We're a deep-sea research group, and we want our own crewed submersible for the trenches. It carries a pilot and two scientists to 11,000 m and back, and they do their own sampling down there. We're building one this year and no more. A normal dive is 12 hours, and after that the crew must be able to breathe for another 96 hours if something holds them down. If the power dies, it has to come up without anyone doing anything clever. All three people need to see the work area with their own eyes, and the way in has to be at least 430 mm clear.

On the bottom it should creep along at one knot or hold still while they work. It needs two arms that each lift 60 kg, reach at least 1.6 m and take hold of things 120 mm across. We bring along or bring home up to 200 kg of gear and samples, including sediment cores, and the arms must be able to get at all of it.

It lives in our ship's hangar, standing on its own feet on a flat deck. That gives you 11.5 m length, 3.7 m width and 4.8 m height, with everything fitted. The A-frame lifts 40 t at one point, and its lifting head takes a plate 100 mm thick with a 120 mm eye. It has to float by itself while the swimmers hook it on. Expect salt, knocks against the ship and long spells on deck between dives, and our own technicians will be servicing it.

## Design

**What 115 MPa leaves open**

At 11,000 m the sea presses with about 115 MPa, so I decide first what has to resist it. The crew must. Almost everything else can be solid, flooded or full of oil at the sea's own pressure.

For the cabin I compare a cylinder and a sphere, both with 1,800 mm bore and a 105 mm wall. The cylinder's hoop stress is 115 × 1,005 / 105 = 1,100 MPa. The sphere carries 115 × 1,005² / (1,005² − 900²) = 580 MPa, so it is a sphere. I specify titanium grade 2 for hull, frame and arms because it does not rust and it welds well. It yields at about 275 MPa, however, so this hull does not reach the depth. A grade 2 wall that only just stays below yield would be about 280 mm thick and weigh 17 t, against 5.4 t now. The way out is a titanium alloy that yields above 900 MPa, in the same shape, once the stress round its openings is worked out. Until that is settled, the hull must not dive to depth.

The sphere is two hot-pressed halves. A level joint would cut the side windows, and an upright one would cut the hatch. I tilt it 45°, so windows and legs lie in the front half, and the hatch and two cable entries in the rear. Three acrylic windows look ahead and 42° to each side, all dipped toward the work. Each is a 90° cone, 70 mm across inside and 110 mm thick. The hatch sits on a ground cone with 480 mm clear, and two springs carry most of its weight.

Batteries could sit in a second pressure hull. Twelve modules fill 0.87 m³, and at the cabin's 1.77 t of shell per cubic metre that adds at least 1.5 t. Oil-filled modules need no such shell, so they stand low in the open frame.

**Floating 31 tonnes**

The sphere alone weighs about a tonne more than the water it displaces, so the lift must come from elsewhere. Petrol in a thin tank is one way. To match my estimated 22 m³ of foam it takes about 27 m³ and 19 t of petrol, some 5 t more than the foam, and the ship has to handle it. I choose syntactic foam: blocks at 0.64 g/cm³ and an outer skin at 0.59. The inner blocks have flat faces and are sawn from slab. The skin is doubly curved, so it is pressed in moulds, even for one boat.

Foam shrinks by about 1 % in length at depth, and the frame hardly does. The tie bolts therefore pass the longerons in 26 and 34 mm holes, and skin screws on stiff seats get slots that point away from each shell's anchor. Longer studs bend with the skin.

Two steel plates, 860 × 860 mm and 100 and 200 mm thick, take it down. They weigh 0.58 and 1.16 t. By my estimate it is 0.9 t heavy at the surface with both and 0.6 t light with neither. The thin one goes at the bottom, and a 310 L ballast sphere then trims it to hover. Each weight hangs on a 40 mm pin that oil pressure holds in and a spring draws out, so lost power drops both. That holds on deck as well, so blocks must stand under both before anyone works near them or switches off. At the surface, air blows two 660 L tanks that are open below. They lift 1.35 t, more than the 0.9 t it is heavy.

**Frame and lifting point**

The frame is sawn square tube and cut plate, TIG welded. Holes near the tube ends let the sea in. Two 50 mm plates, welded face to face, make the lifting eye. At the design mass of 36 t its sides carry 353 kN / (2 × 60 × 100 mm²) = 29 MPa. The longerons under it are the weak place. Taken as simply supported over 1,100 mm, each bends with 42 kN m, which gives about 200 MPa. In grade 2, a dynamic factor of 1.4 makes them yield, and a lift at sea can exceed that.

**Moving and working**

Six equal thrusters, two for each direction, have oil-filled 6 kW motors directly on the propeller shafts. I estimate 1.3 kN each at standstill. At one knot, with 8 m² of frontal area and a drag coefficient as poor as 1, drag is about 1.1 kN against 2.6 kN from the main pair.

Each arm reaches about 1.88 m from its yaw axis. With 60 kg at full stretch, and an estimated 75 kg of moving arm, the shoulder needs about 1.7 kN m. A gear motor would have to hold that at the hinge. A 50 mm cylinder at 21 MPa pushes 41.2 kN on at least 44 mm of lever, or 1.8 kN m, and on about 90 mm, or 3.7 kN m, at that stretch. It lies inside the arm. Fold and wrist swing work the same way:

- Fold needs about 0.8 kN m and has 1.15.
- Wrist swing needs about 300 N m and has 340.

Elbow roll and wrist turn use hydraulic motors. The elbow's two roller bearings stand 70 mm apart and see about 10 kN each from the load. Its shaft carries oil and leads to three valves in the forearm, so fewer hoses cross the joint. The jaw opens 139 mm and grips with about 2.4 kN when nearly shut.

The basket hangs ahead of the bow on two 60 mm tubes. 200 kg in its middle acts 1.10 m ahead of the flood holes near their roots and gives about 60 MPa there, before the basket's own weight. It holds twelve push cores, three bins and a closed box.

**Wiring, building and service**

Thruster power stays outside the cabin. Only 24 V and signals pass the two hull entries. Orange cables run from the batteries to one distribution box, and hoses follow the frame to the arms. The stop button opens the contactors directly.

We weld the frame, fit the machinery, and slide the welded sphere in from ahead on its four feet. Hatch, windows, bow thruster, foam, skin, the other five thrusters, bow frame, arms and basket follow. Batteries come out sideways once the skin there is off. On the right, a trim pipe also crosses the lowest tier and has to come off first. The upper two tiers also need the side foam off, and that is bonded to the block above it, which makes slow work. The sphere comes out the way it went in, once the bow frame is unbolted from the keels and the hatch, hoop, skin and foam around it are off.

**Check against the brief**

- 11,000 m: missed in grade 2. The cabin carries 580 MPa and the ballast sphere 570 MPa, against 275. The ballast sphere needs the cabin's new alloy too. The air bottles also miss: the sea exceeds their 30 MPa by 85, and 40 L in 266 × 860 mm leaves at most 10 mm of wall, or 1,130 MPa. Thicker ones must replace them. The windows need their own pressure tests.
- 12 h dive: to be tested. 125 kWh allows 10 kW on average.
- 96 h reserve: oxygen met. 9,000 L lasts three people 120 h at 25 L/h each, against 108 h. The absorbent is missed: 3 × 25 × 0.85 × 108 = 6,900 L of carbon dioxide, about 13 kg, need some 50 kg of soda lime, and the whole scrubber weighs 18 kg. Before any crewed dive spare cartridges must make up the rest, and they take room in the cabin; the full set is to be tested. The scrubber takes 1.9 of the cabin battery's 2.4 kWh in 96 h, so computer and master arm must be off.
- Rising without power: to be tested, with a weak spot. From a hover, 0.2 t of water stays in the ballast sphere and leaves 0.4 t of lift near the surface. If the thick weight jams, the boat stays about 0.6 t heavy there and does not come up. If the thin one jams, its 0.5 t in water leaves only about 0.1 t of the lift, even with that sphere empty, too little to trust on an estimate. Before any crewed dive each weight needs a second, independent release that also opens without power, tested with the boat tilted.
- Three views: missed in the middle. Each person has a window, but the side ones point 42° outward, so the basket's middle lies about 65° off their axes. From water, a flat window takes in nothing beyond 48°. How much they show of their own side has to be tried. The side windows must move inward and down before the sphere is built, and a full-size mock-up must first show that the basket's middle is then in view from both. Way in: met, 480 mm.
- One knot and holding still: to be tested.
- Arms: 60 kg met on every hinge's worst lever, by my mass estimate; reach met, 1.88 m; grip met, 139 mm.
- 200 kg payload: not shown for buoyancy. At hover with it aboard, the ballast sphere takes only 0.1 t more water, so leaving heavy gear below needs a larger one. Access to the whole basket is to be tried with both arms.
- Hangar: met, about 10.4 × 3.28 × 4.29 m, on two polyethylene skids.
- 40 t: met at the design mass of 36 t. My count is 31 t dry. Weighing must confirm that, because at 36 t it would not float; 1.5 t of removable trim plates gives some room.
- Lifting head: plate and eye fit. The deck lies only about 80 mm below the eye's centre, so the room for the head has to be tried. The lift itself is not cleared until the longerons are stronger or in a better alloy, and proof-loaded.
- Floating for the hook-on: not shown. 1.35 − 0.9 leaves 0.45 t, under 2 % of my 31 t, so weighing and a float test must settle it.
- Knocks: missed. The vertical thrusters stand out 330 mm beyond the hull and need fenders. Long spells on deck: not shown; the windows need sun covers.

The arms' pins and the jaw's piston, crosshead and cranks are hardened 420 steel, which pits in seawater. They need rinsing after each dive and regular inspection, for which the pins must be pressed out of the plates that hold them, and pitted parts must be replaced.

The model does not yet have the changes named above: both spheres and the longerons are still in grade 2, the air bottles and the ballast sphere keep their size, the side windows still point 42° outward, each weight still has a single release, and the spare cartridges, fenders, sun covers and the blocks under the weights are missing.

design.py (build123d, millimetres) builds the pieces and their assembly, and ends with product, the parts list, where each made piece names the folder of its shop programs. Part 1 of 6:

FILE: design.py
"""A three-person submersible for the full depth of the ocean."""

import math
from bisect import bisect
from collections import defaultdict
from contextlib import contextmanager
from functools import cache
from itertools import accumulate
from typing import NamedTuple

from build123d import *


# The sphere's centre is on y = 0, the bow points to -y. Left and right are as seen from ahead.
UP, DOWN, AFT, FORE, RIGHT, LEFT = (0, 0, 1), (0, 0, -1), (0, 1, 0), (0, -1, 0), (1, 0, 0), (-1, 0, 0)
X, Y, Z = Vector(RIGHT), Vector(AFT), Vector(UP)
SIDES, HAND = (-1, 1), {-1: "left", 1: "right"}
ON = (Align.CENTER, Align.CENTER, Align.MIN)
PITCH = {3: 0.5, 4: 0.7, 5: 0.8, 6: 1, 8: 1.25, 10: 1.5, 12: 1.75, 16: 2, 20: 2.5}  # ISO 261, coarse
CLEAR = {3: 3.4, 4: 4.5, 5: 5.5, 6: 6.6, 8: 9, 10: 11, 12: 13.5, 16: 18, 20: 22}  # ISO 273, medium
CAP_HEAD = {3: (5.5, 2.5), 4: (7, 3), 5: (8.5, 4), 6: (10, 5), 8: (13, 6), 10: (16, 8), 12: (18, 10), 16: (24, 14), 20: (30, 17)}  # ISO 4762: head, key
SUNK_HEAD = 2.24 * 12  # ISO 10642, M12
SQUEEZED = 0.8  # what its screws leave of a flat gasket
K5, N7, H7 = 0.01, -0.02, 0.02  # bearing seats on a shaft, in a housing, and in a housing where the bearing floats, from their nominal size

# Hull lines
JOINT_Y, CHIN_Z, BELLY_Z, SKIN, SEAM = 550, 780, 600, 100, 6
FULL = 2.22  # exponent of the cross sections
STATIONS = [  # y, half width, bottom, top, height of the widest line
    (JOINT_Y, 1310, 250, 4030, 2400), (1600, 1305, 250, 3960, 2390), (2600, 1285, 255, 3830, 2350), (3600, 1230, 290, 3650, 2280),
    (4600, 1110, 480, 3400, 2180), (5600, 900, 1020, 3040, 2070), (6100, 750, 1290, 2810, 2050), (6600, 580, 1470, 2630, 2050),
    (7200, 360, 1690, 2410, 2050), (7600, 190, 1860, 2240, 2050)]
TAIL_END = 7800
WATERLINES = [  # z, y of the stem, exponent of the plan
    (650, -760, 1.7), (780, -1020, 1.72), (880, -1105, 1.8), (1000, -1165, 1.95), (1300, -1245, 2.28), (1600, -1315, 2.55), (1900, -1380, 2.75),
    (2100, -1440, 2.85), (2250, -1540, 2.85), (2400, -1680, 2.8), (2600, -1790, 2.85), (2850, -1845, 2.9), (3050, -1845, 3), (3270, -1795, 3.15),
    (3500, -1700, 3.25), (3720, -1560, 3.25), (3870, -1380, 3), (3950, -1130, 2.7), (3995, -790, 2.4), (4016, -400, 2.2), (4026, 0, 2.1)]
BROW_Z, FOREHEAD_Z, FOREHEAD_X, CROWN_Y, CROWN_Z = 2230, 2820, 480, -1130, 3620
FACE_EDGE = [(740, 2300), (690, 1900), (630, 1600), (545, 1270), (370, 1005), (0, 840)]
MID_Y, AFT_Y, STAR_Y, AXIS_Z, DECK_X = 2850, 4720, 6600, 2050, 740
GRIP, BOSS_D, BOLT_WELL, STUD_D = 100, 90, 40, 44  # foam under an M16 head, and its seats
SHRINK, SPRINGY_STUD = 0.01, 400  # the foam's loss of length at 115 MPa, and the shortest stud that bends with it
FACE_ANCHOR = (0, -870, 1470)  # face and cheeks shrink toward the centre viewport
SONAR, SONAR_Z = (300, 90), 3070
EYE_AT, EYE_D = (255, 2870), 95
FLOODS, FLOOD_D, FLOOD_SINK, FLOOD_BEARING, FLOOD_DIP = {815: (2290, 140), 930: (2275, 130), 1095: (2275, 150)}, 110, 50, 42, 25  # x: height, and the mouth of its recess
FOOTING, STUB = 110, 132  # foam under a fitting, and the M16 stub that passes it
TUNNEL_AT, TUNNEL_D, TUNNEL_X = (-1130, 3205), 330, 700
WELL = (720, 820, 40)  # the way down to the hatch: across, along, y of its middle
RAIL_X, RAIL_Y, RAIL_TOP, RAIL_D, RAIL_THREAD, SOCKET = 555, (-1070, -270), (3965, 4000), 16, 158, 20
BEACON_Y, BEACON_Z, BEACON, BEACON_BOLT, BEACON_GRIP = -1350, 3910, (210, 120, 200), 70, 155
MODEM_AT, MODEM_D = (635, 200, 3835), 90
STROBE_AT, LINE_EYE_Y, LINE_EYE_GRIP = (-735, -450, 3760), -555, 165

# Frame
TUBE, TUBE_WALL, LIGHT_WALL, SMALL, SMALL_WALL, SPAR = 120, 20, 12, 60, 6, 200
VENTS = {SPAR: (18, 100), TUBE: (18, 100), 90: (10, 120), SMALL: (10, 40)}  # flood holes of each hollow section: diameter, from its ends
KEEL_X, KEEL_Y, SHOE, SHOE_SINK, KEEL_FLANGE = 640, -780, 60, 36, 20
KEEL_TOP = SHOE + TUBE
PORTALS, BAY, DECK_BEAMS, STERN_BEAMS = (1200, 2300, 3400, 4500), 1100, (-710, 95), (400, 1950, 2270)
FRAME_END = PORTALS[-1] + TUBE / 2
BEAM_TOP, LONG_X, NOSE_Y, SPLICE_Y = 2890, 480, -1600, PORTALS[0] - 30
LONG_TOP = BEAM_TOP + TUBE
SPAR_LOW, SPAR_END = AXIS_Z - SPAR / 2, 7150
TIERS, DECK = (KEEL_TOP, 730, 1280), 10
RIB_Y, RIB = 467, 30
RIB_BOLTS = [(900, 1100), (1120, 2000), (1130, 2520), (1080, 2930)]
NOSE, BROW_BOLTS = 20, [(-280, 2770), (0, 2770), (280, 2770)]
HOOP_Z, HOOP, HOOP_WIDE, HOOP_X, HOOP_SIDE = 2180, 25, 80, 1120, 1085
HOOP_BOLTS, FACE_X, FACE_BOLTS = [(0, -60), (0, 60)], 355, [(-1300, HOOP_Z), (-1040, 1290)]
STAR, FIN_ARM, FIN_BOLTS, FIN_GRIP = 25, 70, (700, 810), 96
LIFT_Y, LIFT_LUG, LIFT_TOP = 1950, 50, 4120  # over the centre of mass
LIFT_GAP = LIFT_LUG + 10  # from the middle of the lug's two plates to the foam
MAST_D, MAST_TOP = 60, 4060
SIDE_STUDS = [(y, z) for y in PORTALS for z in (1100 if y < PORTALS[-1] else 1400, 2000, 2380, 2830)]
CROWN_STUDS, TAIL_STUDS = (-880, 482), (5050, 5750, 6300)
TIE_Y, TIE_L, TIE_THREAD = 300, 300, 50  # tie bolts: from the middle of their bay, their length, and in the block below
TIE_WELL, TIE_WASHER = 50, 14
TIE_HOLES = (26, 34)  # room for the bolts of a short and of a wide block as it shrinks
INSERTS = {6: (12, 20), 10: (20, 36), 20: (40, 56)}  # threads that are bonded into the foam: hole, length

# Crew sphere
CENTRE = Vector(0, 0, 1620)
BORE_R, HULL_R = 900, 1005
CHORDS = (0, 6.5, *range(10, 91, 4))  # latitudes of the dies' chords, which give draft at the equator
EQUATOR_TILT, SEAT_ANGLE = 45, 55
VIEWPORTS = [(0, 15.5), (-42, 11.5), (42, 11.5)]  # bearing from ahead, dip
WINDOW_IN, WINDOW_T, WINDOW_AT, WINDOW_CREEP = 70, 110, 903, 8  # a cone of 90 degrees, 1.57 times as thick as its inner face is wide, and the seat left for it to sink into
SEAT_FACE, SEAT_R, RETAINER, WINDOW_GASKET = WINDOW_AT + WINDOW_T, 205, 12, 2.5
SEAT_TOP = SEAT_FACE + SQUEEZED * WINDOW_GASKET
RETAINER_PCD, FUNNEL_PCD = 374, 276
FUNNEL_R, FUNNEL_ANGLE, FUNNEL_T, FUNNEL_DEEP, FUNNEL_HOLE = 160, 35, 3, 220, 232
FUNNEL_AT, BEZEL, BEZEL_PCD = SEAT_TOP + RETAINER, (760, 650, 20), 705
MOUTH, MOUTH_AT, MOUTH_TURN, LIP, LINER_FLANGE = (255, 385), (55, -30, 1195), (13, 10, 16), 14, 10  # the oval of the right viewport, along its line of sight
HATCH_D, HATCH_LOW, HATCH_TOP, HATCH_ANGLE = 480, 865, 1000, 25
SEAL_D, SEAL, SEAL_DEEP = 608, 5.3, 4  # the hatch's O-ring, AS568-393, and its rebate
HINGE_AT, HINGE_X, DOG_R, DOG_ANGLES = (378, 1050), 16, 205, (225, 315)
DOG_NOSE, DOG_HUB, DOG_HANDLE, DOG_RAMP, DOG_TURN = (42, 0, 11), 16, (-150, 0, 9), (1.5, 15), 75
HATCH_OPEN, HORN, SPRING_X, SPRING_PIN, SPRING_ANCHOR = 105, (-110, 110), 110, 25, (1090, BEAM_TOP - TUBE / 2)
SPRING_WIRE, SPRING_D, SPRING_COILS, SPRING_FREE, SPRING_NECK = 14, 134, 21, 564, 20  # 10.5 N/mm
SPRING_HOOK = (SPRING_NECK + SPRING_WIRE) / 2
PENETRATORS = [(160, -20), (200, -20)]
LEG_Y, LEG_D, LEG_WALL, PAD, PAD_HOLES = 300, 140, 15, (300, 230), (250, 180)
FOOT_Z = KEEL_TOP + 20 + 10 + 20
FLOOR_Z, FLOOR_D, PEDESTAL_D = 990, 1240, 300
CABIN = [("Scrubber", -310, 270), ("Cabin battery", 310, 270), ("Oxygen bottle", -95, 420), ("Oxygen bottle", 95, 420)]
CONSOLE, CONSOLE_Y, CONSOLE_FEET, FLOOR_T = (300, 200, 200), -430, (344, 140), 10
CONSOLE_T, CONSOLE_R, CONSOLE_FLANGE = 2, 3, CONSOLE_FEET[0] / 2 + 16
SEATS = [(-390, -110), (390, -110), (0, -110)]

# Thrusters; the propeller turns about z, with the motor below it
PROP_D, PROP_PITCH, BLADES, HUB_D, HUB_L = 314, 346, 4, 76, 70
MOTOR_D, MOTOR_L, STATOR_D, STATOR_L, STATOR_AT = 150, 175, 120, 100, -145
CAP_T, SPIDER_T, MOTOR_PCD, THRUSTER_BEARINGS = 22, 12, 135, (-167, -36)
DUCT_D, DUCT_T, DUCT_L = 330, 4, 130
MOUNT_R, MOUNT_PITCH = 255, 60
HUB_Z, DRIVE_PIN_Z = SPIDER_T + 10, 12
VERTICAL_AT, MAIN_X, STERN_AT = (1440, PORTALS[2], 2560), 900, (5400, 340)

# Arms; the hinges share pins, bushes and this stack across: cheeks within, plates without
ARM_AT = (900, -1085, 774)
CHEEK_IN, CHEEK, PLATE_IN, PLATE, PIN_D, BUSH_D = 20, 20, 45, 12, 20, 25
CHEEK_OUT, PLATE_OUT = CHEEK_IN + CHEEK, PLATE_IN + PLATE
SHOULDER, UPPER_ARM, ELBOW_OFFSET, FOREARM = 130, 800, 130, 525
LEVER, LIFT_ARM, WRIST_LEVER = 85, 90, 55
YAW_LEVER, LIFT_LEVER, FOLD_LEVER, SWING_LEVER = 86, -64, 9, 84  # degrees
YAW_ANCHOR, LIFT_ANCHOR, FOLD_ANCHOR, SWING_ANCHOR = (-363, 38), (370, -40), (438, -40), (305, 25)
LIMITS = {"yaw": (-60, 60), "lift": (-35, 85), "fold": (25, 145), "roll": (-135, 135), "swing": (-50, 50), "turn": (-180, 180)}
POSES = {-1: dict(yaw=-5, lift=65, fold=26, roll=0, swing=10, turn=0), 1: dict(yaw=3, lift=69, fold=26, roll=0, swing=-10, turn=0)}
BASE_FOOT, BASE_WEB, BASE_HOLES = 20, 40, [(x, y) for x in (-235, -175) for y in (-75, 105)]
BASE_DOWEL, BASE_DOWELS = 16, [((x + BASE_HOLES[2][0]) / 2, y) for x, y in BASE_HOLES[:2]]  # they take the yaw's torque
PIN_TIGHT, BUSH_TIGHT = 0.04, 0.06  # over their reamed holes
SENSOR_PITCH, WRIST_CAMERA, HOSE_PASS = 52, [(400, 0), (450, 0)], 312
BELLY, BELLY_T, BELLY_R, BELLY_SCREWS = (130, 630, -108, -33), 2, 3, [(250, -46), (510, -46)]  # the cover under the upper arm: from, to, floor, rim
SLEEVE, SLEEVE_T, SLEEVE_SCREWS = [(100, 82, 82), (150, 94, 92), (240, 98, 92), (428, 93, 80)], 3, [(175, 0), (355, 0)]  # the forearm's cover: along, half depth, half width
ROTARY_D, ROTARY_PCD, ROTARY_BORE, FLANGE_D, FLANGE_PITCH = 160, 136, 110, 110, 60  # elbow and wrist motors
CAP_L, HOUSING_END, FLANGE_AT, FLANGE_END = 50, 145, 155, 170  # along the shaft, from the cap's top
ELBOW_TOP, WRIST_TOP, OIL_WAY, OIL_MOUTH, CABLE_BORE, HOOD = -40, 70, 5, 6.5, 10, 42
CAM_SEAT, FLANGE_DOWELS = ROTARY_BORE - 0.08, (-42, 42)
BOX, POCKET, LID, GASKET = (150, 120, 90), (116, 66, 56), 6, 1  # valve box: along, deep, across
LID_HOLES = [(x, y) for x in (-67, 0, 67) for y in (-39, 39)]
BOARD, BOARD_HOLES, BOARD_POST = (108, 58, 1.6), [(x, y) for x in (-49, 49) for y in (-24, 24)], 30
VALVES, VALVE_Z, MANIFOLD_WAY = (-28, -5, 18, 41), 12.5, 6  # the cartridges' seats, from the middle of the box
FEED, RETURN, PORT_A = (-9, 16.5), (-19, 8.5), -29  # y and z of the two galleries, and y of the first port of each valve; its second is at its nose
SUPPLY_PORTS, BOX_GLAND, FILL_PORT = (36, 58.5), (51, 14), (48, -14)
FACE_SEALS, SEAL_CORD, SEAL_SEAT = [(7, FEED), (7, RETURN), (17, (0, 0))], 1.5, 1.15  # O-rings in the foot of the box: bore, place
SUPPLY_PLUG, VALVE_PLUGS, SENSOR_PLUGS, PLUG_H = (-48, 0), [(15 * k - 8, -18.5) for k in range(4)], [(15 * k - 20, 18.5) for k in range(3)], 7  # JST XH; the sensors have JST PH
BOX_SIDE_HOLES = [(x, y) for x in (25, 135) for y in (-48, -26)]
PALM_AT, PALM_T, JAW_GAP, FINGER = WRIST_TOP + FLANGE_END, 12, 10.5, 96
CRANK_AT, FOLLOWER_OFF, JAW_LINK, TAIL, KNOB = (297, 42), (-14, 28), 80, 26, 16
JAW_SHUT, JAW_OPEN, JAW_POSE, JAW_PIN, JAW_BORE = -8, 47, 2, 10, 36  # each finger moves 70 mm
JAW_FLOOR, STANDPIPE_TIP, STANDPIPE_D, PISTON_BACK = 117, 154, 6, -65

# Camera booms
BOOM_X, BOOM_Z, BOOM_ROOT, BOOM_END, BOOM = 475, 3060, -1750, -2360, 90
BOOM_BOLTS = (-85, 85)
PAN_Y, PAN_TOP, TILT_Z, TILT_L, CLAMP_X = -2310, 2690, 2390, 290, 228
PAN_PCD, CLAMP_D, PADDLE = 120, 90, (158, 20)
TILTS = {-1: 62, 1: 8}
OUTRIGGER, OUTRIGGER_Y, OUTRIGGER_Z, OUTRIGGER_X = (90, 40, 4), -1880, 2840, (BOOM_X - 40, 920)  # its section, and where it lies
KNUCKLE_X, KNUCKLE_DROP, LAMP_LINK, LINK_LEAN, GLOBE_D, GLOBE_DROP = 875, 60, 90, 18, 190, 175

# Bow frame and basket
BOW_Y, ARM_BEAM_X = KEEL_Y - 2 * KEEL_FLANGE - TUBE / 2, 1030
ARM_BEAM_TOP = ARM_AT[2] - PLATE_IN - BASE_FOOT
BOW_DECK_Z, BOW_DECK_Y, GUARD_X, GUARD_TOP, GUARD_D = 540, -1340, (140, 665), 710, 20
GUARD_Y, GUARD_PITCH, PROBE_X, PROBE, PROBE_FEET = -1302, 28, (-445, 290), (64, 230, 80), [(-45, 0), (45, 0)]  # probe: diameter, length, height of its axis
VALVE_BOX_AT, HOSE_HOLE, COMPENSATOR_AT = (260, -1190), (100, -10), (480, -1070)
CHIN_CAMERA_Y, CHIN_LEAD_Y = -1165, -1000
KEEL_BOLTS, RAIL_BOLTS = [(x, z) for x in (-90, 90) for z in (90, 170)], [(x, z) for x in (-30, 30) for z in (-55, 55)]
BASKET_X, BASKET_Y, BASKET_Z, BASKET_FLOOR = 705, (-2500, -1680), 250, 6
BASKET_TOP = BASKET_Z + BASKET_FLOOR
BIN_H, BIN_WALL, SLEEVE_D, SLEEVE_HEAD = 350, 8, 10, 4
BINS = {"Wide bin": (-465, -1890, 460, 320), "Long bin": (0, -1925, 320, 430), "Small bin": (485, -1905, 420, 240)}  # x, y, across, along
RACKS, RACK, RACK_WALL = [(-412, -2325), (138, -2325)], (450, 320, 210), 10
CORES, CORE_D, CORE_L, HANDLE_TOP = [(x, y) for x in (-150, 0, 150) for y in (-80, 80)], 100, 220, 780
DARK_BOX, BOX_LID = (550, -2260, 290, 400, 370), 12
MARKER_FOOT, MARKER_T = (110, 100), 6
MARKER_AT, MARKER, MARKER_LEAN, MARKER_L = (576, -1850), (110, 220), 25, 576

# Ballast and machinery
TANK_R, TANK_WALL, TANK_Z, SKIRT_D, TANK_LAND = 470, 50, 1270, 500, 407
WEIGHT, WEIGHT_X, WEIGHT_Z, RELEASE_Z, RELEASE_D, RELEASE_STROKE = (200, 860, 860), 250, 150, 1075, 40, 70
WEIGHTS = {-1: ("Descent weight", 100), 1: ("Drop weight", WEIGHT[0])}  # the left one goes to hover, the right one to rise
TRIM_Y, TRIM_PLATE, TRIM_STACK, TRIM_BOLTS = 5500, (500, 700, 40), 7, [(-50, -250), (50, 250)]
BATTERY, POWER_BOX_X = (275, 600, 440), 425
FLOAT_L, FLOAT_T, FLOAT_Z, FLOAT_BOLTS, FLOAT_VENT = 970, 5, (1000, 1650, 2880), (1600, 2600), 200  # main ballast tanks: floor, knuckle and roof
FLOAT_X = KEEL_X + TUBE / 2 + FLOAT_T
TANK_PCD, RELEASE_BOLTS = 560, (70, 60)
BAYS = [y + BAY / 2 for y in PORTALS[:-1]]
UNITS = {  # bought units on feet: across, along, high
    "Battery module": BATTERY, "Ballast pump": (330, 760, 330), "Ballast valve block": (260, 420, 220), "Hydraulic power unit": (400, 760, 420),
    "Distribution box": (300, 760, 360), "Thruster driver box": (300, 760, 360), "Air bottle": (270, 860, 290), "Trim tank": (330, 420, 350),
    "Trim pump": (220, 420, 240), "Junction box": (300, 220, 160), "Bow junction box": (300, 220, 110), "Scrubber": (220, 240, 420), "Cabin battery": (220, 240, 260),
    "Oxygen bottle": (180, 180, 900), "Compensator": (300, 130, 270), "Chin camera": (150, 110, 230), "Doppler log": (220, 220, 200)}
MACHINERY = {  # deck: unit, x, y
    "Sphere deck": [("Air bottle", -190, 640), ("Air bottle", 190, 640), ("Trim tank", -190, -400), ("Junction box", 190, -520), ("Doppler log", 190, -130)],
    "Pump deck": [("Ballast pump", -360, BAYS[0]), ("Ballast valve block", 20, BAYS[0]), ("Trim pump", 360, BAYS[0])],
    "Power shelf": [("Hydraulic power unit", 0, BAYS[1]), ("Distribution box", POWER_BOX_X, BAYS[1]), ("Thruster driver box", -POWER_BOX_X, BAYS[1])],
    "Battery shelf": [("Battery module", x, BAYS[2]) for x in (-426, -142, 142, 426)],
    "Stern deck": [("Trim tank", -360, PORTALS[3] + 330)],
    "Bow deck": [*[("Compensator", side * COMPENSATOR_AT[0], COMPENSATOR_AT[1]) for side in SIDES], ("Chin camera", 0, CHIN_CAMERA_Y)]}
FOOT, FOOT_T = 40, 10
RISER, DROP, DUCT_Z, STERN_WAY, BOW_BOX, LOOP_Z = (490, 3540), (490, 2160), 1770, (6050, 2020), (-150, -800), 2930  # cable ways


# ---------------------------------------------------------------- features and stock shapes

def polar(r, angle):
    return r * math.cos(math.radians(angle)), r * math.sin(math.radians(angle))


def ring_of(pcd, count, first=0):
    return [polar(pcd / 2, first + 360 * k / count) for k in range(count)]


def corners(a, b):
    return [(x * a / 2, y * b / 2) for x in SIDES for y in SIDES]


def level(spots, z):
    return [(x, y, z) for x, y in spots]


def facing(at, way):
    """A place whose z points that way."""
    return Location(Plane(origin=at, z_dir=way))


def drill(spots, d, depth, way=DOWN):
    if spots:
        with Locations(*[facing(spot, way) for spot in spots]):
            Cylinder(d / 2, depth, align=ON, mode=Mode.SUBTRACT)


def drill_to_point(spot, d, depth, way=DOWN):
    add(turned((0, 0), (d / 2, 0), (d / 2, depth), (0, depth + 0.3 * d)).moved(facing(spot, way)), mode=Mode.SUBTRACT)


def tap(spots, d, depth, way=DOWN):
    """Blind tapped holes, drilled three pitches deeper."""
    drill(spots, d, depth, way)
    drill(spots, round(d - PITCH[d], 1), depth + 3 * PITCH[d], way)


def outline(points, radius=0):
    """A polygon; a point's third number, or else radius, rounds its corner."""
    with BuildSketch() as sketch:
        with BuildLine():
            Polyline(*[p[:2] for p in points], close=True)
        make_face()
        for p in points:
            if r := p[2] if len(p) > 2 else radius:
                fillet(sketch.vertices().sort_by_distance((*p[:2], 0))[0], r)
    return sketch.sketch


def belt(*circles):
    """The outline drawn tight round circles (x, y, r), taken anticlockwise."""
    runs = []
    for a, b in zip(circles, (*circles[1:], circles[0])):
        span = Vector(b[:2]) - Vector(a[:2])
        out = Vector(polar(1, math.degrees(math.atan2(span.Y, span.X) - math.acos((a[2] - b[2]) / span.length))))
        runs.append((Vector(a[:2]) + out * a[2], Vector(b[:2]) + out * b[2]))
    with BuildSketch() as sketch:
        with BuildLine():
            for (start, end), (following, _) in zip(runs, (*runs[1:], runs[0])):
                Line(start, end)
                if (following - end).length > 0.01:
                    TangentArc(end, following, tangent=end - start)
        make_face()
    return sketch.sketch


def rounded(w, h, r=0, at=(0, 0)):
    return outline([(at[0] + x * w / 2, at[1] + y * h / 2) for x, y in ((-1, -1), (1, -1), (1, 1), (-1, 1))], r)


def disc(d, at=(0, 0)):
    with BuildSketch() as sketch:
        with Locations(at):
            Circle(d / 2)
    return sketch.sketch


def plate(shape, t, *holes, windows=()):
    """A flat piece on z = 0; holes are (diameter, places)."""
    with BuildPart() as piece:
        extrude(shape, t, dir=UP)
        for window in windows:
            extrude(window, t, dir=UP, mode=Mode.SUBTRACT)
        for d, spots in holes:
            drill(level(spots, t), d, t)
    return piece.part


def box_tube(w, h, wall, length, r=None):
    """Hollow section along z."""
    r = wall if r is None else r
    return plate(rounded(w, h, r), length, windows=[rounded(w - 2 * wall, h - 2 * wall, r - wall)])


def pipe(d, wall, length):
    return plate(disc(d), length, (d - 2 * wall, [(0, 0)]))


def turned(*profile):
    """A piece of revolution about z, from points (radius, z)."""
    with BuildPart() as piece:
        revolve(Plane.XZ * outline(profile), Axis.Z)
    return piece.part


def stepped(*steps, bore=0, edge=1):
    """Diameters (d, from, to) along z, with both ends chamfered."""
    side = [(d / 2, z) for d, *span in steps for z in span]
    (r0, z0), (r1, z1) = side[0], side[-1]
    return turned((bore / 2, z0), (r0 - edge, z0), (r0, z0 + edge), *side[1:-1], (r1, z1 - edge), (r1 - edge, z1), (bore / 2, z1))


def lead_in(builder, d, z):
    """Chamfers the shoulder of diameter d at z, over which a hub or a bore is slid."""
    chamfer(builder.edges().filter_by(GeomType.CIRCLE).filter_by(lambda rim: math.dist((2 * rim.radius, rim.arc_center.Z), (d, z)) < 0.01), 0.8)


def bent(d, wall, points, radius):
    """Tube or rod through points, with one bend radius."""
    with BuildPart() as piece:
        with BuildLine() as path:
            FilletPolyline(*points, radius=radius)
        with BuildSketch(Plane(origin=points[0], z_dir=Vector(points[1]) - Vector(points[0]))):
            Circle(d / 2)
            if wall:
                Circle(d / 2 - wall, mode=Mode.SUBTRACT)
        sweep(path=path.wire())
    return piece.part


def make_screw(d, length):
    head, key = CAP_HEAD[d]
    with BuildPart() as screw:
        add(stepped((d, -length, 0), (head, 0, d), edge=d / 10))
        with BuildSketch(Plane.XY.offset(d)):
            RegularPolygon(key / 2, 6, major_radius=False)
        extrude(amount=-0.55 * d, mode=Mode.SUBTRACT)
    return screw.part


def make_skid_screw():
    d, length, key = 12, 70, 8
    with BuildPart() as screw:
        add(turned((0, 0), (0, -length), (d / 2, -length), (d / 2, (d - SUNK_HEAD) / 2), (SUNK_HEAD / 2, 0)))
        with BuildSketch():
            RegularPolygon(key / 2, 6, major_radius=False)
        extrude(amount=-4.3, mode=Mode.SUBTRACT)
    return screw.part


def make_nut(d):
    flats, high = {10: (16, 8.4), 12: (18, 10.8), 16: (24, 14.8)}[d]  # ISO 4032
    with BuildPart() as nut:
        with BuildSketch():
            RegularPolygon(flats / 2, 6, major_radius=False)
        extrude(amount=high)
        drill([(0, 0, 0)], d, high, UP)
    return nut.part


def make_washer(d):
    bore, outside, t = {10: (10.5, 20, 2), 12: (13, 24, 2.5), 16: (17, 30, 3)}[d]  # ISO 7089
    return plate(disc(outside), t, (bore, [(0, 0)]))


def make_insert(d):
    hole, length = INSERTS[d]
    return stepped((hole - 0.3, -length, 0), bore=d, edge=0.5)


def insert_hole(d):
    hole, length = INSERTS[d]
    return turned((0, 0), (hole / 2, 0), (hole / 2, -length - 2), (0, -length - 2 - 0.3 * hole))


def make_o_ring(bore, cord):
    with BuildPart() as ring:
        Torus((bore + cord) / 2, cord / 2)
    return ring.part


def make_ring(outside, inside, width):
    """A bearing's ring, a shaft seal, a stator or a rotor, to its catalogue sizes."""
    return stepped((outside, 0, width), bore=inside, edge=0.5)


def make_race(outside, inside, width, pitch, ball, mode):
    """A ring of a bearing that floats: the inner one with the path of the balls, or the outer one with their groove."""
    with BuildPart() as race:
        add(make_ring(outside, inside, width))
        with Locations((0, 0, width / 2)):
            Torus(pitch / 2, ball / 2, mode=mode)
    return race.part


def make_ribbed_ring():
    """The inner ring of an NJ1007; its rib keeps the outer ring, which floats, in its seat."""
    return stepped((42, 0, 10.3), (44.5, 10.3, 14), bore=35, edge=0.5)


def make_roller_ring():
    """The outer ring of an NJ1007, with its rollers."""
    return turned((26, 0), (30.5, 0), (31, 0.5), (31, 13.5), (30.5, 14), (26, 14), (26, 10.25), (21.05, 10.25), (21.05, 3.75), (26, 3.75))


# ---------------------------------------------------------------- hull lines

def faired(rows, at):
    """The values between rows, on curves that never overshoot them."""
    k = min(max(bisect([row[0] for row in rows], at) - 1, 0), len(rows) - 2)
    a, b = rows[k], rows[k + 1]
    h = b[0] - a[0]
    t = (at - a[0]) / h

    def slope(j, i):
        near = rows[max(j - 1, 0):j + 2]
        rates = [(q[i] - p[i]) / (q[0] - p[0]) for p, q in zip(near, near[1:])]
        return 2 * rates[0] * rates[-1] / (rates[0] + rates[-1]) if rates[0] * rates[-1] > 0 else 0

    return [(1 + 2 * t) * (1 - t) ** 2 * a[i] + t * (1 - t) ** 2 * h * slope(k, i) + t * t * (3 - 2 * t) * b[i] + t * t * (t - 1) * h * slope(k + 1, i)
            for i in range(1, len(a))]


def oval(angle, full):
    c, s = polar(1, angle)
    r = (abs(c) ** full + abs(s) ** full) ** (-1 / full)
    return r * c, r * s


def breadth(y, z):
    """Half the hull's width at that place."""
    half, bottom, top, mid = faired(STATIONS, max(y, JOINT_Y))
    half *= max(1 - abs((z - mid) / (top - mid if z > mid else mid - bottom)) ** FULL, 0) ** (1 / FULL)
    if y < JOINT_Y and half:
        stem, full = faired(WATERLINES, max(z, WATERLINES[0][0]))
        half *= max(1 - ((JOINT_Y - y) / (JOINT_Y - stem)) ** full, 0) ** (1 / full)
    return half


def to_skin(at, way):
    """How far it is from a point within the hull to its outside."""
    near, far = 0, 3000
    while far - near > 1:
        p = Vector(at) + Vector(way) * ((near + far) / 2)
        near, far = ((near + far) / 2, far) if abs(p.X) < breadth(p.Y, p.Z) else (near, (near + far) / 2)
    return round(near)


def within(size, z, wall):
    """A size that goes with the height, less a wall that is measured square to the skin."""
    return min(size(z + up) - out for out, up in (polar(wall, a) for a in range(-90, 91, 10)))


def room(y0, y1, z):
    """The half width that is free within the skin, from y0 to y1, to the next 10 mm."""
    wall = SKIN + 25
    return math.floor(min(within(lambda h: breadth(y + dy, h), z, math.sqrt(wall ** 2 - dy ** 2)) for y in (y0, y1) for dy in (-60, 0, 60)) / 10) * 10


def waterline(z, half, reach, back=JOINT_Y):
    full = faired(WATERLINES, z)[1]
    points = [Vector(half * c, back - reach * s, z) for c, s in (oval(a, full) for a in range(0, 181, 15))]
    stem = Edge.make_spline(points, parameters=list(range(len(points))))
    return Wire([stem, Edge.make_line(points[-1], points[0])])


@cache
def bow(wall=0):
    """The bow through waterlines at even steps along its skin; with wall, the room within it."""
    heights = [WATERLINES[0][0] + wall / 2 + k / 2 for k in range(2 * (WATERLINES[-1][0] - WATERLINES[0][0]) - 3 * wall)]
    size = [lambda z: breadth(JOINT_Y, z), lambda z: JOINT_Y - faired(WATERLINES, min(max(z, WATERLINES[0][0]), WATERLINES[-1][0]))[0]]
    run = [0, *accumulate(math.hypot(b - a, 0.6 * (size[1](b) - size[1](a)), 0.6 * (size[0](b) - size[0](a))) for a, b in zip(heights, heights[1:]))]
    levels = [heights[bisect(run, run[-1] * k / 32) - 1] for k in range(33)]
    return Solid.make_loft([waterline(z, *(within(f, z, wall) for f in size), JOINT_Y + wall / 50) for z in levels], ruled=bool(wall))


def station(y, half, low, high, mid):
    points = [Vector(half * c, y, mid + (high if s > 0 else low) * s) for c, s in (oval(a, FULL) for a in range(-80, 280, 15))]
    return Wire([Edge.make_spline(points, periodic=True, parameters=list(range(len(points) + 1)))])


@cache
def afterbody(wall=0):
    """The hull from the joint to the tail fins through its stations; with wall, the room within it."""
    sections, start, end = [], JOINT_Y - wall / 20, STAR_Y + 10 + wall / 20
    for k in range(17):
        y = start + (end - start) * k / 16
        (half, bottom, top, mid), further = faired(STATIONS, y), faired(STATIONS, y + 1)
        side, below, above = (wall * math.hypot(1, b - a) for a, b in zip((half, bottom, top), further))
        sections.append(station(y, half - side, mid - bottom - below, top - mid - above, mid))
    return Solid.make_loft(sections, ruled=bool(wall))


def zone(x0, x1, y0, y1, z0, z1):
    return Solid.make_box(x1 - x0, y1 - y0, z1 - z0, Plane(origin=(x0, y0, z0)))


def rod(at, way, d, length):
    return Solid.make_cylinder(d / 2, length, Plane(origin=at, z_dir=way))


def aimed(bearing, dip):
    """The sphere's centre, with z along that line of sight."""
    return Pos(CENTRE) * Rot(0, 0, bearing) * Rot(90 + dip, 0, 0)


def stud(at, way):
    """A stud from the frame toward the skin: its foot, way and length, in steps of 100 mm."""
    return Vector(at), way, (to_skin(at, way) - GRIP - 30) // 100 * 100


def side_studs(side, ys, low, high):
    return [stud((side * (KEEL_X + TUBE / 2), y, z), (side, 0, 0)) for y, z in SIDE_STUDS if y in ys and low < z < high]


def deck_studs(ys):
    return [stud((side * LONG_X, y, LONG_TOP), UP) for y in ys for side in SIDES]


def tail_studs(side):
    return [stud((side * SPAR / 2, y, AXIS_Z), (side, 0, 0)) for y in TAIL_STUDS]


def temple_stud(side):
    return stud((side * (LONG_X + TUBE / 2), -500, BEAM_TOP + TUBE / 2), (side, 0, 0))


def rib_seats(side, low, high):
    return [(Vector(side * x, RIB_Y + RIB / 2, z), (side, 0, 0), 0) for x, z in RIB_BOLTS if low < z < high]


def on_skin(x, z):
    """The bow's outside, straight ahead of that place."""
    return Vector(x, -to_skin((x, 0, z), FORE), z)


def flood_place(x):
    """A flood lamp's seat within the brow."""
    return Pos(on_skin(x, FLOODS[abs(x)][0])) * Rot(0, 0, math.copysign(FLOOD_BEARING, x)) * Rot(90 + FLOOD_DIP, 0, 0) * Pos(0, 0, -FLOOD_SINK)


def flood_recess(x):
    r, mouth = FLOOD_D / 2 + 1, FLOODS[abs(x)][1] / 2
    return flood_place(x) * turned((0, 0), (r, 0), (mouth, FLOOD_SINK), (mouth + 30, 200), (0, 200))


def recess():
    """The room for the centre viewport: its seat, its funnel, and a cone that runs on out of the skin."""
    base, slope, mouth, deep = FUNNEL_AT, math.tan(math.radians(FUNNEL_ANGLE)), FUNNEL_R + 6, FUNNEL_DEEP
    return aimed(*VIEWPORTS[0]) * turned((0, 850), (SEAT_R + 45, 850), (SEAT_R + 45, base + 5), (mouth + 50 * slope, base + 50), (mouth + deep * slope, base + deep),
                                         (mouth + deep * slope + 20, base + 450), (0, base + 450))


def ring_wire(a, b, place):
    points = [(place * Pos(a * c, b * s)).position for c, s in ring_of(2, 24)]
    return Wire([Edge.make_spline(points, periodic=True, parameters=list(range(25)))])


def throat(r, rise):
    """A circle about a viewport's line of sight, above its retainer."""
    return ring_wire(r, r, Pos(0, 0, FUNNEL_AT + rise) * Rot(0, 0, MOUTH_TURN[2]))


def mouth(grow, rise):
    """The oval in which the right viewport's recess meets the skin."""
    return ring_wire(MOUTH[0] + grow, MOUTH[1] + grow, Pos(0, 0, rise) * Pos(MOUTH_AT) * Rot(*MOUTH_TURN))


def side_recess():
    rings = [throat(SEAT_R + 45, -170), throat(SEAT_R + 45, 13), mouth(LIP + 2, -LIP - 6), mouth(LIP + 22, 250)]
    return aimed(*VIEWPORTS[2]) * Solid.make_loft(rings, ruled=True)


# ---------------------------------------------------------------- skin: shells of syntactic foam

class Panel(NamedTuple):
    hull: object  # bow or afterbody
    region: object  # what it takes of that
    pull: str  # the way it leaves its mould
    seats: list = []  # where it is bolted: foot, way, length of the stud
    pads: list = []  # thickenings within
    cuts: list = []  # recesses and openings
    feet: list = []  # seats of fittings that are bolted through it, and the foam under each
    plinths: list = []  # thickenings without
    anchor: tuple = ()  # the place toward which it shrinks, if that is not the middle of its seats


def slot(at, way, anchor, d, start, end, play=0):
    """A hole along way, drawn out by what its screw moves beyond that play as the shell shrinks toward its anchor."""
    way, drift = Vector(way), SHRINK * (Vector(at) - Vector(anchor))
    drift -= way * drift.dot(way)
    run = math.ceil(drift.length - play)
    if run <= 0:
        return rod(Vector(at) + way * start, way, d, end - start)
    return Plane(origin=Vector(at) + way * start, x_dir=drift, z_dir=way).location * plate(belt((0, 0, d / 2), (run, 0, d / 2)), end - start)


def screw_hole(tip, way, anchor):
    return slot(tip, way, anchor, CLEAR[16], -5, GRIP) + slot(tip, way, anchor, BOLT_WELL, GRIP, 400, (BOLT_WELL - CAP_HEAD[16][0]) / 2)


def panel_parts(panel):
    """A panel's outside, and what of that is foam."""
    tips = [(at + Vector(way) * length, Vector(way)) for at, way, length in panel.seats]
    anchor = panel.anchor or sum((tip for tip, _ in tips), Vector()) / len(tips)
    bolts = [screw_hole(tip, way, anchor if length < SPRINGY_STUD else tip) for (tip, way), (*_, length) in zip(tips, panel.seats)]
    bolts += [place * rod((0, 0, 5), DOWN, CLEAR[16], deep + 10) for place, deep in panel.feet]
    outside, hollow = panel.hull(), panel.hull(SKIN)
    for plinth in panel.plinths:
        outside = outside + plinth
    for cut in (*panel.cuts, *bolts):
        outside = outside - cut
    for pad in (*panel.pads, *[rod(*tip, BOSS_D, 300) for tip in tips], *[place * rod((0, 0, -5), DOWN, 64, deep - 5) for place, deep in panel.feet]):
        hollow = hollow - pad
    for place, deep in panel.feet:  # room for the washer
        hollow = hollow + place * rod((0, 0, -deep), DOWN, BOLT_WELL, 60)
    return outside, panel.region - hollow


def shell(panel):
    outside, foam = panel_parts(panel)
    with BuildPart() as piece:
        add(outside)
        add(foam, mode=Mode.INTERSECT)
    return piece.part


def other_hand(part):
    with BuildPart() as piece:
        add(part)
        mirror(about=Plane.YZ, mode=Mode.REPLACE)
    return piece.part


def boom_seat():
    return zone(BOOM_X - 135, BOOM_X + 135, -2000, BOOM_ROOT, BOOM_Z - 70, BOOM_Z + 70)


def on_nose(x, z):
    return x, NOSE_Y - NOSE, z


def boom_bolt(x, anchor_x):
    """The foam between a boom's foot and the nose plate, and the hole through it."""
    at = on_nose(x, BOOM_Z)
    return rod(at, FORE, BOSS_D, 200), slot(at, FORE, on_nose(anchor_x, BOOM_Z), CLEAR[16], -5, 295)


def bow_seat(x, z):
    """Of the sonar and the small camera, 80 mm within the forehead."""
    return Pos(on_skin(x, z) + 80 * Y) * Rot(90, 0, 0)


def forehead():
    edge = FOREHEAD_X - SEAM / 2
    bosses, holes = zip(*[boom_bolt(side * (BOOM_X + BOOM_BOLTS[0]), 0) for side in SIDES])
    sonar, eye, beacon = bow_seat(0, SONAR_Z), bow_seat(*EYE_AT), Pos(0, BEACON_Y, BEACON_Z)
    return Panel(bow, zone(-edge, edge, -2000, CROWN_Y - SEAM, FOREHEAD_Z + SEAM, 4200), "-Y", pads=bosses,
                 cuts=[*holes, boom_seat(), boom_seat().mirror(Plane.YZ), sonar * plate(rounded(SONAR[0] + 1, SONAR[1] + 1), 200), eye * plate(disc(EYE_D + 1), 200),
                       *[rod((side * (BOOM_X - 22), NOSE_Y, BOOM_Z), FORE, 30, 300) for side in SIDES], beacon * rod((0, 0, 5), DOWN, 30, 200)],
                 feet=[(sonar, FOOTING), (eye, FOOTING), *[(beacon * Pos(side * BEACON_BOLT, 0), BEACON_GRIP) for side in SIDES]],
                 plinths=[beacon * Pos(0, 0, -90) * plate(rounded(BEACON[0] + 10, BEACON[1] + 10, 10), 90)], anchor=on_nose(0, BOOM_Z))


def temple():
    region = zone(FOREHEAD_X + SEAM / 2, 1500, -2000, JOINT_Y - SEAM, FOREHEAD_Z + SEAM, 4200) - zone(0, 1600, CROWN_Y - SEAM, 700, CROWN_Z, 4300)
    x = BOOM_X + BOOM_BOLTS[1]
    boss, hole = boom_bolt(x, x)
    mouth = (TUNNEL_X, *TUNNEL_AT)
    return Panel(bow, region, "+X", [temple_stud(1), *rib_seats(1, FOREHEAD_Z, 4000)], [boss, rod(mouth, RIGHT, TUNNEL_D + 110, 600)],
                 [hole, boom_seat(), rod(Vector(mouth) - Vector(5, 0, 0), RIGHT, TUNNEL_D, 800)], anchor=on_nose(x, BOOM_Z))


def crown():
    well = Pos(0, WELL[2], 3700) * plate(rounded(*WELL[:2], 160), 500)
    seats = [*[(Pos(side * RAIL_X, y, rail_foot(y)), 40) for side in SIDES for y in RAIL_Y], (Pos(STROBE_AT), 42),
             *[(Pos(side * MODEM_AT[0], *MODEM_AT[1:]), MODEM_D + 2) for side in SIDES]]
    return Panel(bow, zone(-1200, 1200, CROWN_Y, JOINT_Y - SEAM, CROWN_Z + SEAM, 4200), "+Z", deck_studs(CROWN_STUDS),
                 cuts=[well, *[place * plate(disc(d), 300) for place, d in seats]], feet=[(place, FOOTING) for place, _ in seats])


def rail_foot(y):
    return LONG_TOP + to_skin((RAIL_X, y, LONG_TOP), UP) - SOCKET


def line_eye_place(side):
    """Its collar; the shank goes through the cheek into the bow hoop."""
    return Location(Plane(origin=(side * (HOOP_SIDE + LINE_EYE_GRIP), LINE_EYE_Y, HOOP_Z), x_dir=UP, z_dir=(side, 0, 0)))


def brow():
    """Its bosses run forward into the wall, so that they leave the core."""
    seats, floods = [(Vector(x, NOSE_Y - NOSE, z), FORE, 0) for x, z in BROW_BOLTS], [side * x for side in SIDES for x in FLOODS]
    ribs = [seat for side in SIDES for seat in rib_seats(side, BROW_Z, FOREHEAD_Z)]
    ridges = [Pos(at + 100 * Vector(way)) * zone(-100, 100, -1200, BOSS_D, -BOSS_D / 2 - 2, BOSS_D / 2 + 2) for at, way, _ in ribs]
    ends = [flood_place(x) * Pos(0, 0, -FOOTING) for x in floods]
    webs = [Solid.make_loft([ring_wire(30, 30, end), ring_wire(40, 40, Pos(0, -300, 0) * end)]) for end in ends]
    return Panel(bow, zone(-1500, 1500, -2000, JOINT_Y - SEAM, BROW_Z + SEAM, FOREHEAD_Z), "-Y", [*seats, *ribs], [*ridges, *webs],
                 [flood_recess(x) for x in floods], [(flood_place(x), FOOTING) for x in floods], anchor=on_nose(*BROW_BOLTS[1]))


@cache
def face_region():
    with BuildPart() as region:
        with BuildSketch(Plane.XZ.offset(500)):
            with BuildLine():
                edge = Spline(*FACE_EDGE, *[(-x, z) for x, z in FACE_EDGE[-2::-1]])
                Line(edge @ 0, edge @ 1)
            make_face()
        extrude(amount=1500)
    return region.part


def face():
    bezel, seats = aimed(*VIEWPORTS[0]) * Pos(0, 0, bezel_at()), [(Vector(side * FACE_X, y, z), FORE, 0) for side in SIDES for y, z in FACE_BOLTS]
    return Panel(bow, face_region() & zone(-1000, 1000, -2100, 0, 0, BROW_Z), "-Y", seats,
                 cuts=[recess(), bezel * plate(disc(BEZEL[0] + 10), 200), side_recess(), side_recess().mirror(Plane.YZ),
                       *[bezel * Pos(spot) * insert_hole(6) for spot in ring_of(BEZEL_PCD, 4, 45)]], anchor=FACE_ANCHOR)


def bezel_at():
    return FUNNEL_AT + FUNNEL_DEEP - 32


def cheek():
    eye = line_eye_place(1)
    shank = slot(eye.position, RIGHT, FACE_ANCHOR, CLEAR[16], -LINE_EYE_GRIP - 5, 5)
    return Panel(bow, zone(0, 1500, -2000, JOINT_Y - SEAM, CHIN_Z, BROW_Z) - face_region(), "+X", rib_seats(1, 0, BROW_Z),
                 cuts=[side_recess(), *map(flood_recess, FLOODS), shank], feet=[(eye, LINE_EYE_GRIP)], plinths=[eye * turned((0, -60), (45, -60), (24, 0), (0, 0))], anchor=FACE_ANCHOR)


SPANS = {"fore": (JOINT_Y + SEAM, MID_Y - SEAM, PORTALS[:2]), "aft": (MID_Y, AFT_Y - SEAM, PORTALS[2:])}


def deck(span):
    y0, y1, portals = SPANS[span]
    opening = zone(-150, 150, LIFT_Y - LIFT_GAP, LIFT_Y + LIFT_GAP, 3500, 4200)
    return Panel(afterbody, zone(-DECK_X, DECK_X, y0, y1, 2900, 4200), "+Z", deck_studs(portals),
                 cuts=[opening, rod((0, PORTALS[0], 3700), UP, MAST_D + 10, 500)] if span == "fore" else [])


def upper_side(span):
    y0, y1, portals = SPANS[span]
    _, y, z = VERTICAL_AT
    opening = zone(900, 1400, y - 70, y + 70, z - TUBE - 10, z + 190)
    return Panel(afterbody, zone(DECK_X + SEAM, 1500, y0, y1, BROW_Z + SEAM, 4200), "+X", side_studs(1, portals, BROW_Z, 4000), cuts=[opening] if span == "aft" else [])


def lower_side(span):
    y0, y1, portals = SPANS[span]
    return Panel(afterbody, zone(KEEL_X + TUBE / 2 + 15, 1500, y0, y1, BELLY_Z, BROW_Z), "+X", side_studs(1, portals, 0, BROW_Z))


def quarter():
    return Panel(afterbody, zone(SEAM / 2, 1300, AFT_Y, STAR_Y - 2, BELLY_Z + 60, 4000), "+X", tail_studs(1), cuts=[rod((500, *STERN_WAY), RIGHT, 90, 500)])


def make_forehead():
    return shell(forehead())


@cache
def make_right_temple():
    return shell(temple())


def make_left_temple():
    return other_hand(make_right_temple())


def make_crown():
    return shell(crown())


def make_brow():
    return shell(brow())


def make_face_panel():
    return shell(face())


@cache
def make_right_cheek():
    return shell(cheek())


def make_left_cheek():
    return other_hand(make_right_cheek())


def make_fore_deck():
    return shell(deck("fore"))


def make_aft_deck():
    return shell(deck("aft"))


@cache
def make_right_fore_topside():
    return shell(upper_side("fore"))


def make_left_fore_topside():
    return other_hand(make_right_fore_topside())


@cache
def make_right_aft_topside():
    return shell(upper_side("aft"))


def make_left_aft_topside():
    return other_hand(make_right_aft_topside())


@cache
def make_right_fore_bilge():
    return shell(lower_side("fore"))


def make_left_fore_bilge():
    return other_hand(make_right_fore_bilge())


@cache
def make_right_aft_bilge():
    return shell(lower_side("aft"))


def make_left_aft_bilge():
    return other_hand(make_right_aft_bilge())


@cache
def make_right_quarter():
    return shell(quarter())


def make_left_quarter():
    return other_hand(make_right_quarter())


def cone_lines(wall=0):
    """Radius and height of the tail cone, from the fin carrier aft."""
    start = STAR_Y + STAR + 2
    lines = [(round(faired(STATIONS, y)[0] * 1.015) - wall, y - start) for y in range(start, 7600, 190) if y < TAIL_END - 3 * wall - 50]
    return lines, TAIL_END - start


def cone_inside():
    """From the seat of the bolt's head, round the boss that stands on the spar, to the rim."""
    seat, lines = SPAR_END + 20 - (STAR_Y + STAR + 2), cone_lines(SKIN)[0]
    return [(CLEAR[16] / 2, seat + GRIP), (CLEAR[16] / 2, seat), (72, seat), (76, 1010), (84, 1010), lines[4], lines[2], lines[0]]


def make_tail_cone():
    (lines, tip), inside = cone_lines(), cone_inside()
    with BuildPart() as cone:
        with BuildSketch(Plane.XZ):
            with BuildLine():
                flank = Spline(*lines)
                TangentArc(lines[-1], (60, tip), tangent=flank % 1)
                Polyline((60, tip), (BOLT_WELL + 5, tip), (BOLT_WELL, inside[0][1]), *inside, lines[0])
            make_face()
        revolve(axis=Axis.Z)
    return cone.part


def foil(chord, thick, lead, z):
    """A symmetric fin section along y, with a blunt trailing edge."""
    shape = [(0.06, 0.62), (0.3, 1), (0.65, 0.72)]
    side = [Vector(thick / 2 * t, lead + chord * c, z) for c, t in shape] + [Vector(8, lead + chord, z)]
    points = [Vector(-p.X, p.Y, z) for p in side[::-1]] + [Vector(0, lead, z)] + side
    return Wire([Edge.make_spline(points, parameters=list(range(9))), Edge.make_line(points[-1], points[0])])


def make_fin():
    """Spans along z from the tail's axis; two bolts pass it and the carrier's arm."""
    with BuildPart() as fin:
        add(Solid.make_loft([foil(1250, 118, -480, 330), foil(620, 80, 130, 1560)], ruled=True))
        root = [(y - STAR_Y, faired(STATIONS, y)[0] * 1.035 + 12) for y in (6100, 6600, 7000, 7400)]
        extrude(Plane.YZ * outline([(-500, 0), (800, 0), *root[::-1]]), 100, both=True, mode=Mode.SUBTRACT)
        add(zone(-FIN_ARM / 2, FIN_ARM / 2, 0, STAR, 300, 860), mode=Mode.SUBTRACT)
        for side in SIDES:
            drill([(0, STAR / 2, z) for z in FIN_BOLTS], CLEAR[12], 80, (side, 0, 0))
            drill([(side * FIN_GRIP / 2, STAR / 2, z) for z in FIN_BOLTS], 32, 30, (side, 0, 0))
    return fin.part

# ---------------------------------------------------------------- buoyancy blocks within the skin

class Block(NamedTuple):
    y0: float
    y1: float
    heights: tuple  # of its corners, from the foot up
    inner: float = 0  # where one of a pair begins; a whole block spans the hull
    ties: tuple = ()  # y of its tie bolts
    tie_x: float = LONG_X
    notch: tuple = ()  # corners of the inner side, where it clears the sphere
    outer: float = math.inf  # where it ends, if that is short of the skin
    onto: str = ""  # the block that it is bonded to, if it has no tie bolts
    crest: float = 0  # height of its inner edge, where the top rises toward the middle


def deck_block(y0, y1, ties, inner=SEAM / 2, foot=LONG_TOP, least=LONG_X + 50, tie_x=LONG_X):
    top, crest = (max(z for z in range(int(foot), int(foot) + most, 10) if room(y0, y1, z) >= half) for half, most in ((least, 750), (inner + 100, 900)))
    shares = (0, 0.37, 0.71, 1) if inner else (0, 1)
    return Block(y0, y1, tuple(round(foot + share * (top - foot), -1) for share in shares), inner, ties, tie_x, crest=crest if 0 < inner < tie_x - 100 else 0)


TAIL_SPAN, TAIL_TIES, TAIL_FOOT, MID_FOOT = (FRAME_END + 60, 5120), (4760, 4980), 920, SPAR_LOW - 140
LUG_TIES = (LIFT_Y + 120, LIFT_Y + 200)
OUTBOARD, WING = KEEL_X + TUBE / 2 + 10, dict(heights=(BEAM_TOP, LONG_TOP), inner=LONG_X + TUBE / 2 + 5)
BLOCKS = {"Forehead block": deck_block(-1470, -1355, (-1410,), 0), "Bow block": deck_block(-830, -440, (-715, -555), least=LONG_X + 130),
          "Brow block": Block(-1470, -480, (2530, BEAM_TOP), 0, (-1410, -715, -555)), "Tunnel block": Block(-1310, -830, (3375, 3690), outer=420, onto="Bow block"),
          "Neck block": deck_block(565, 1135, (700, 1000)), "Neck underblock": Block(640, 1060, (2680, BEAM_TOP), SPRING_X + SPRING_D / 2 + 15, (700, 1000)),
          "Face block": Block(-1330, -800, (2290, 2530), outer=580, onto="Brow block"),
          "Shoulder block": Block(-480, 430, (BROW_Z, 2590, BEAM_TOP), 460, notch=((460, 2590), (850, BROW_Z)), onto="Brow block"),
          "Temple block": Block(-1000, -480, (2480, 2700, BEAM_TOP), 765, onto="Shoulder block"),
          "Collar block": Block(900, 1135, (800, 2680), 470, outer=OUTBOARD, onto="Neck underblock"),
          "Waist block": Block(730, 1135, (1750, 2150, 2680), OUTBOARD, onto="Neck underblock"), "Hip block": Block(730, 1135, (850, 1300, 1750), OUTBOARD, onto="Waist block"),
          "Flank block": Block(BAYS[0] - FLOAT_L / 2, 2090, (930, MID_FOOT), TANK_R + 20, outer=OUTBOARD - 15, onto="Mid block 1"),
          "Well wing": Block(-440, 430, onto="Shoulder block", **WING), "Neck wing": Block(640, 1060, onto="Neck underblock", **WING),
          "Mid wing": Block(BAYS[1] - 485, BAYS[1] + 485, onto="Mid block 2", **WING),
          "Lug block": deck_block(LIFT_Y + LIFT_GAP, sum(LUG_TIES) - LIFT_Y - LIFT_GAP, LUG_TIES)}
for number, middle in enumerate(BAYS, 1):
    ends, first = (middle - 485, middle + 485), number == 1  # the first bay holds the lifting lug and the main ballast tanks
    ties = tuple(middle + y for y in ((-400, -320, 0, 320, 400) if first else (-TIE_Y, TIE_Y)))  # even about the middle, so that one block serves both sides
    BLOCKS[f"Deck block {number}"] = deck_block(sum(ties[1:3]) - LIFT_Y + LIFT_GAP, LIFT_Y - LIFT_GAP, ties[1:3]) if first else deck_block(*ends, ties)
    BLOCKS[f"Mid block {number}"] = Block(*ends, (MID_FOOT, BEAM_TOP), SEAM / 2, ties, outer=OUTBOARD - 15) if first else Block(*ends, (MID_FOOT, 2170, 2550, BEAM_TOP), SEAM / 2, ties)
    if not first:
        BLOCKS[f"Side block {number}"] = Block(ends[0], ends[1] - 65 * (number == 2), (1000, 1400, MID_FOOT), OUTBOARD, onto=f"Mid block {number}")
BLOCKS["Upper tail block"] = deck_block(*TAIL_SPAN, TAIL_TIES, foot=SPAR_LOW + SPAR, least=260, tie_x=SPAR / 4)
BLOCKS["Lower tail block"] = Block(*TAIL_SPAN, (TAIL_FOOT, 1370, SPAR_LOW), SEAM / 2, TAIL_TIES, SPAR / 4)
BLOCKS["Well block"] = deck_block(-430, 430, (-250, 250), LONG_X - TUBE / 2, least=LONG_X + 260)
HANGING = ("Brow block", "Neck underblock", "Mid block", "Lower tail block")


def block_corners(block):
    side = [(min(room(block.y0, block.y1, z), block.outer), z) for z in block.heights]
    return side + ([(block.inner, block.crest or block.heights[-1]), *(block.notch or [(block.inner, block.heights[0])])] if block.inner else [(-x, z) for x, z in side[::-1]])


def tie_grip(block):
    return TIE_L - TIE_THREAD - (TUBE if block.heights[0] == LONG_TOP else SPAR)


def tie_spots(block):
    return [(side * block.tie_x, y - (block.y0 + block.y1) / 2) for y in block.ties for side in ((1,) if block.inner else SIDES)]


def well_floor(r):
    """The cone of 118 degrees that a drill leaves under a tie bolt's washer, from the washer's top."""
    return r, (r - CLEAR[20] / 2) * math.tan(math.radians(31)) - TIE_WASHER


def make_tie_washer():
    r = TIE_WELL / 2 - 1
    return turned(well_floor(CLEAR[20] / 2), well_floor(r), (r, -1), (r - 1, 0), (CLEAR[20] / 2, 0))


def block_inserts(name):
    """Thread and place of each insert in the top of a hanging block."""
    block = BLOCKS[name]
    box = [(x, y - (block.y0 + block.y1) / 2) for x, y in feet("Bow junction box", *BOW_BOX) if name == "Brow block"]
    return [(d, Pos(*spot, block.heights[-1])) for d, spots in ((20, tie_spots(block)), (10, box)) for spot in spots]


def make_block(name):
    """Sawn to the hull. Tie bolts pass a block that stands and the frame, and end in the inserts of the block that hangs below."""
    block = BLOCKS[name]
    foot, top = block.heights[0], block.crest or block.heights[-1]
    spots = level(tie_spots(block), top)
    with BuildPart() as piece:
        extrude(Plane.XZ * outline(block_corners(block)), (block.y1 - block.y0) / 2, both=True)
        if name.startswith(HANGING):
            add([insert_hole(d).moved(place) for d, place in block_inserts(name)], mode=Mode.SUBTRACT)
        else:
            drill(spots, TIE_HOLES[0] if name == "Well block" else CLEAR[20], top - foot)  # its screws end in the frame
            for x, y, _ in spots:
                well = turned((0, -TIE_WASHER), well_floor(CLEAR[20] / 2), well_floor(TIE_WELL / 2), (TIE_WELL / 2, top - foot), (0, top - foot))
                add(well.moved(Pos(x, y, foot + tie_grip(block))), mode=Mode.SUBTRACT)
    return piece.part


def make_web_block():
    """Fills a bay between the longerons."""
    return plate(rounded(2 * LONG_X - TUBE - 30, BAY - TUBE - 40), TUBE - 5)


def make_portal_block():
    """Fills a portal between the blocks of two bays."""
    return plate(rounded(2 * KEEL_X - TUBE - 10, BAY - FLOAT_L), BEAM_TOP - TUBE - 5 - MID_FOOT)


# ---------------------------------------------------------------- frame

def beam(start, way, length, size=TUBE, wall=TUBE_WALL, vent=UP):
    """Square hollow section from start along way. A hole through both walls near each end floods and drains it, so the sea presses alike within and without."""
    d, inset = VENTS[size]
    with BuildPart() as piece:
        add(box_tube(size, size, wall, length).moved(facing(start, way)))
        drill([Vector(start) + Vector(way) * along - Vector(vent) * size / 2 for along in (inset, length - inset)], d, size, vent)
    return piece.part


def shoe_bolts():
    return [KEEL_Y + 250 + 1200 * k for k in range(5)]
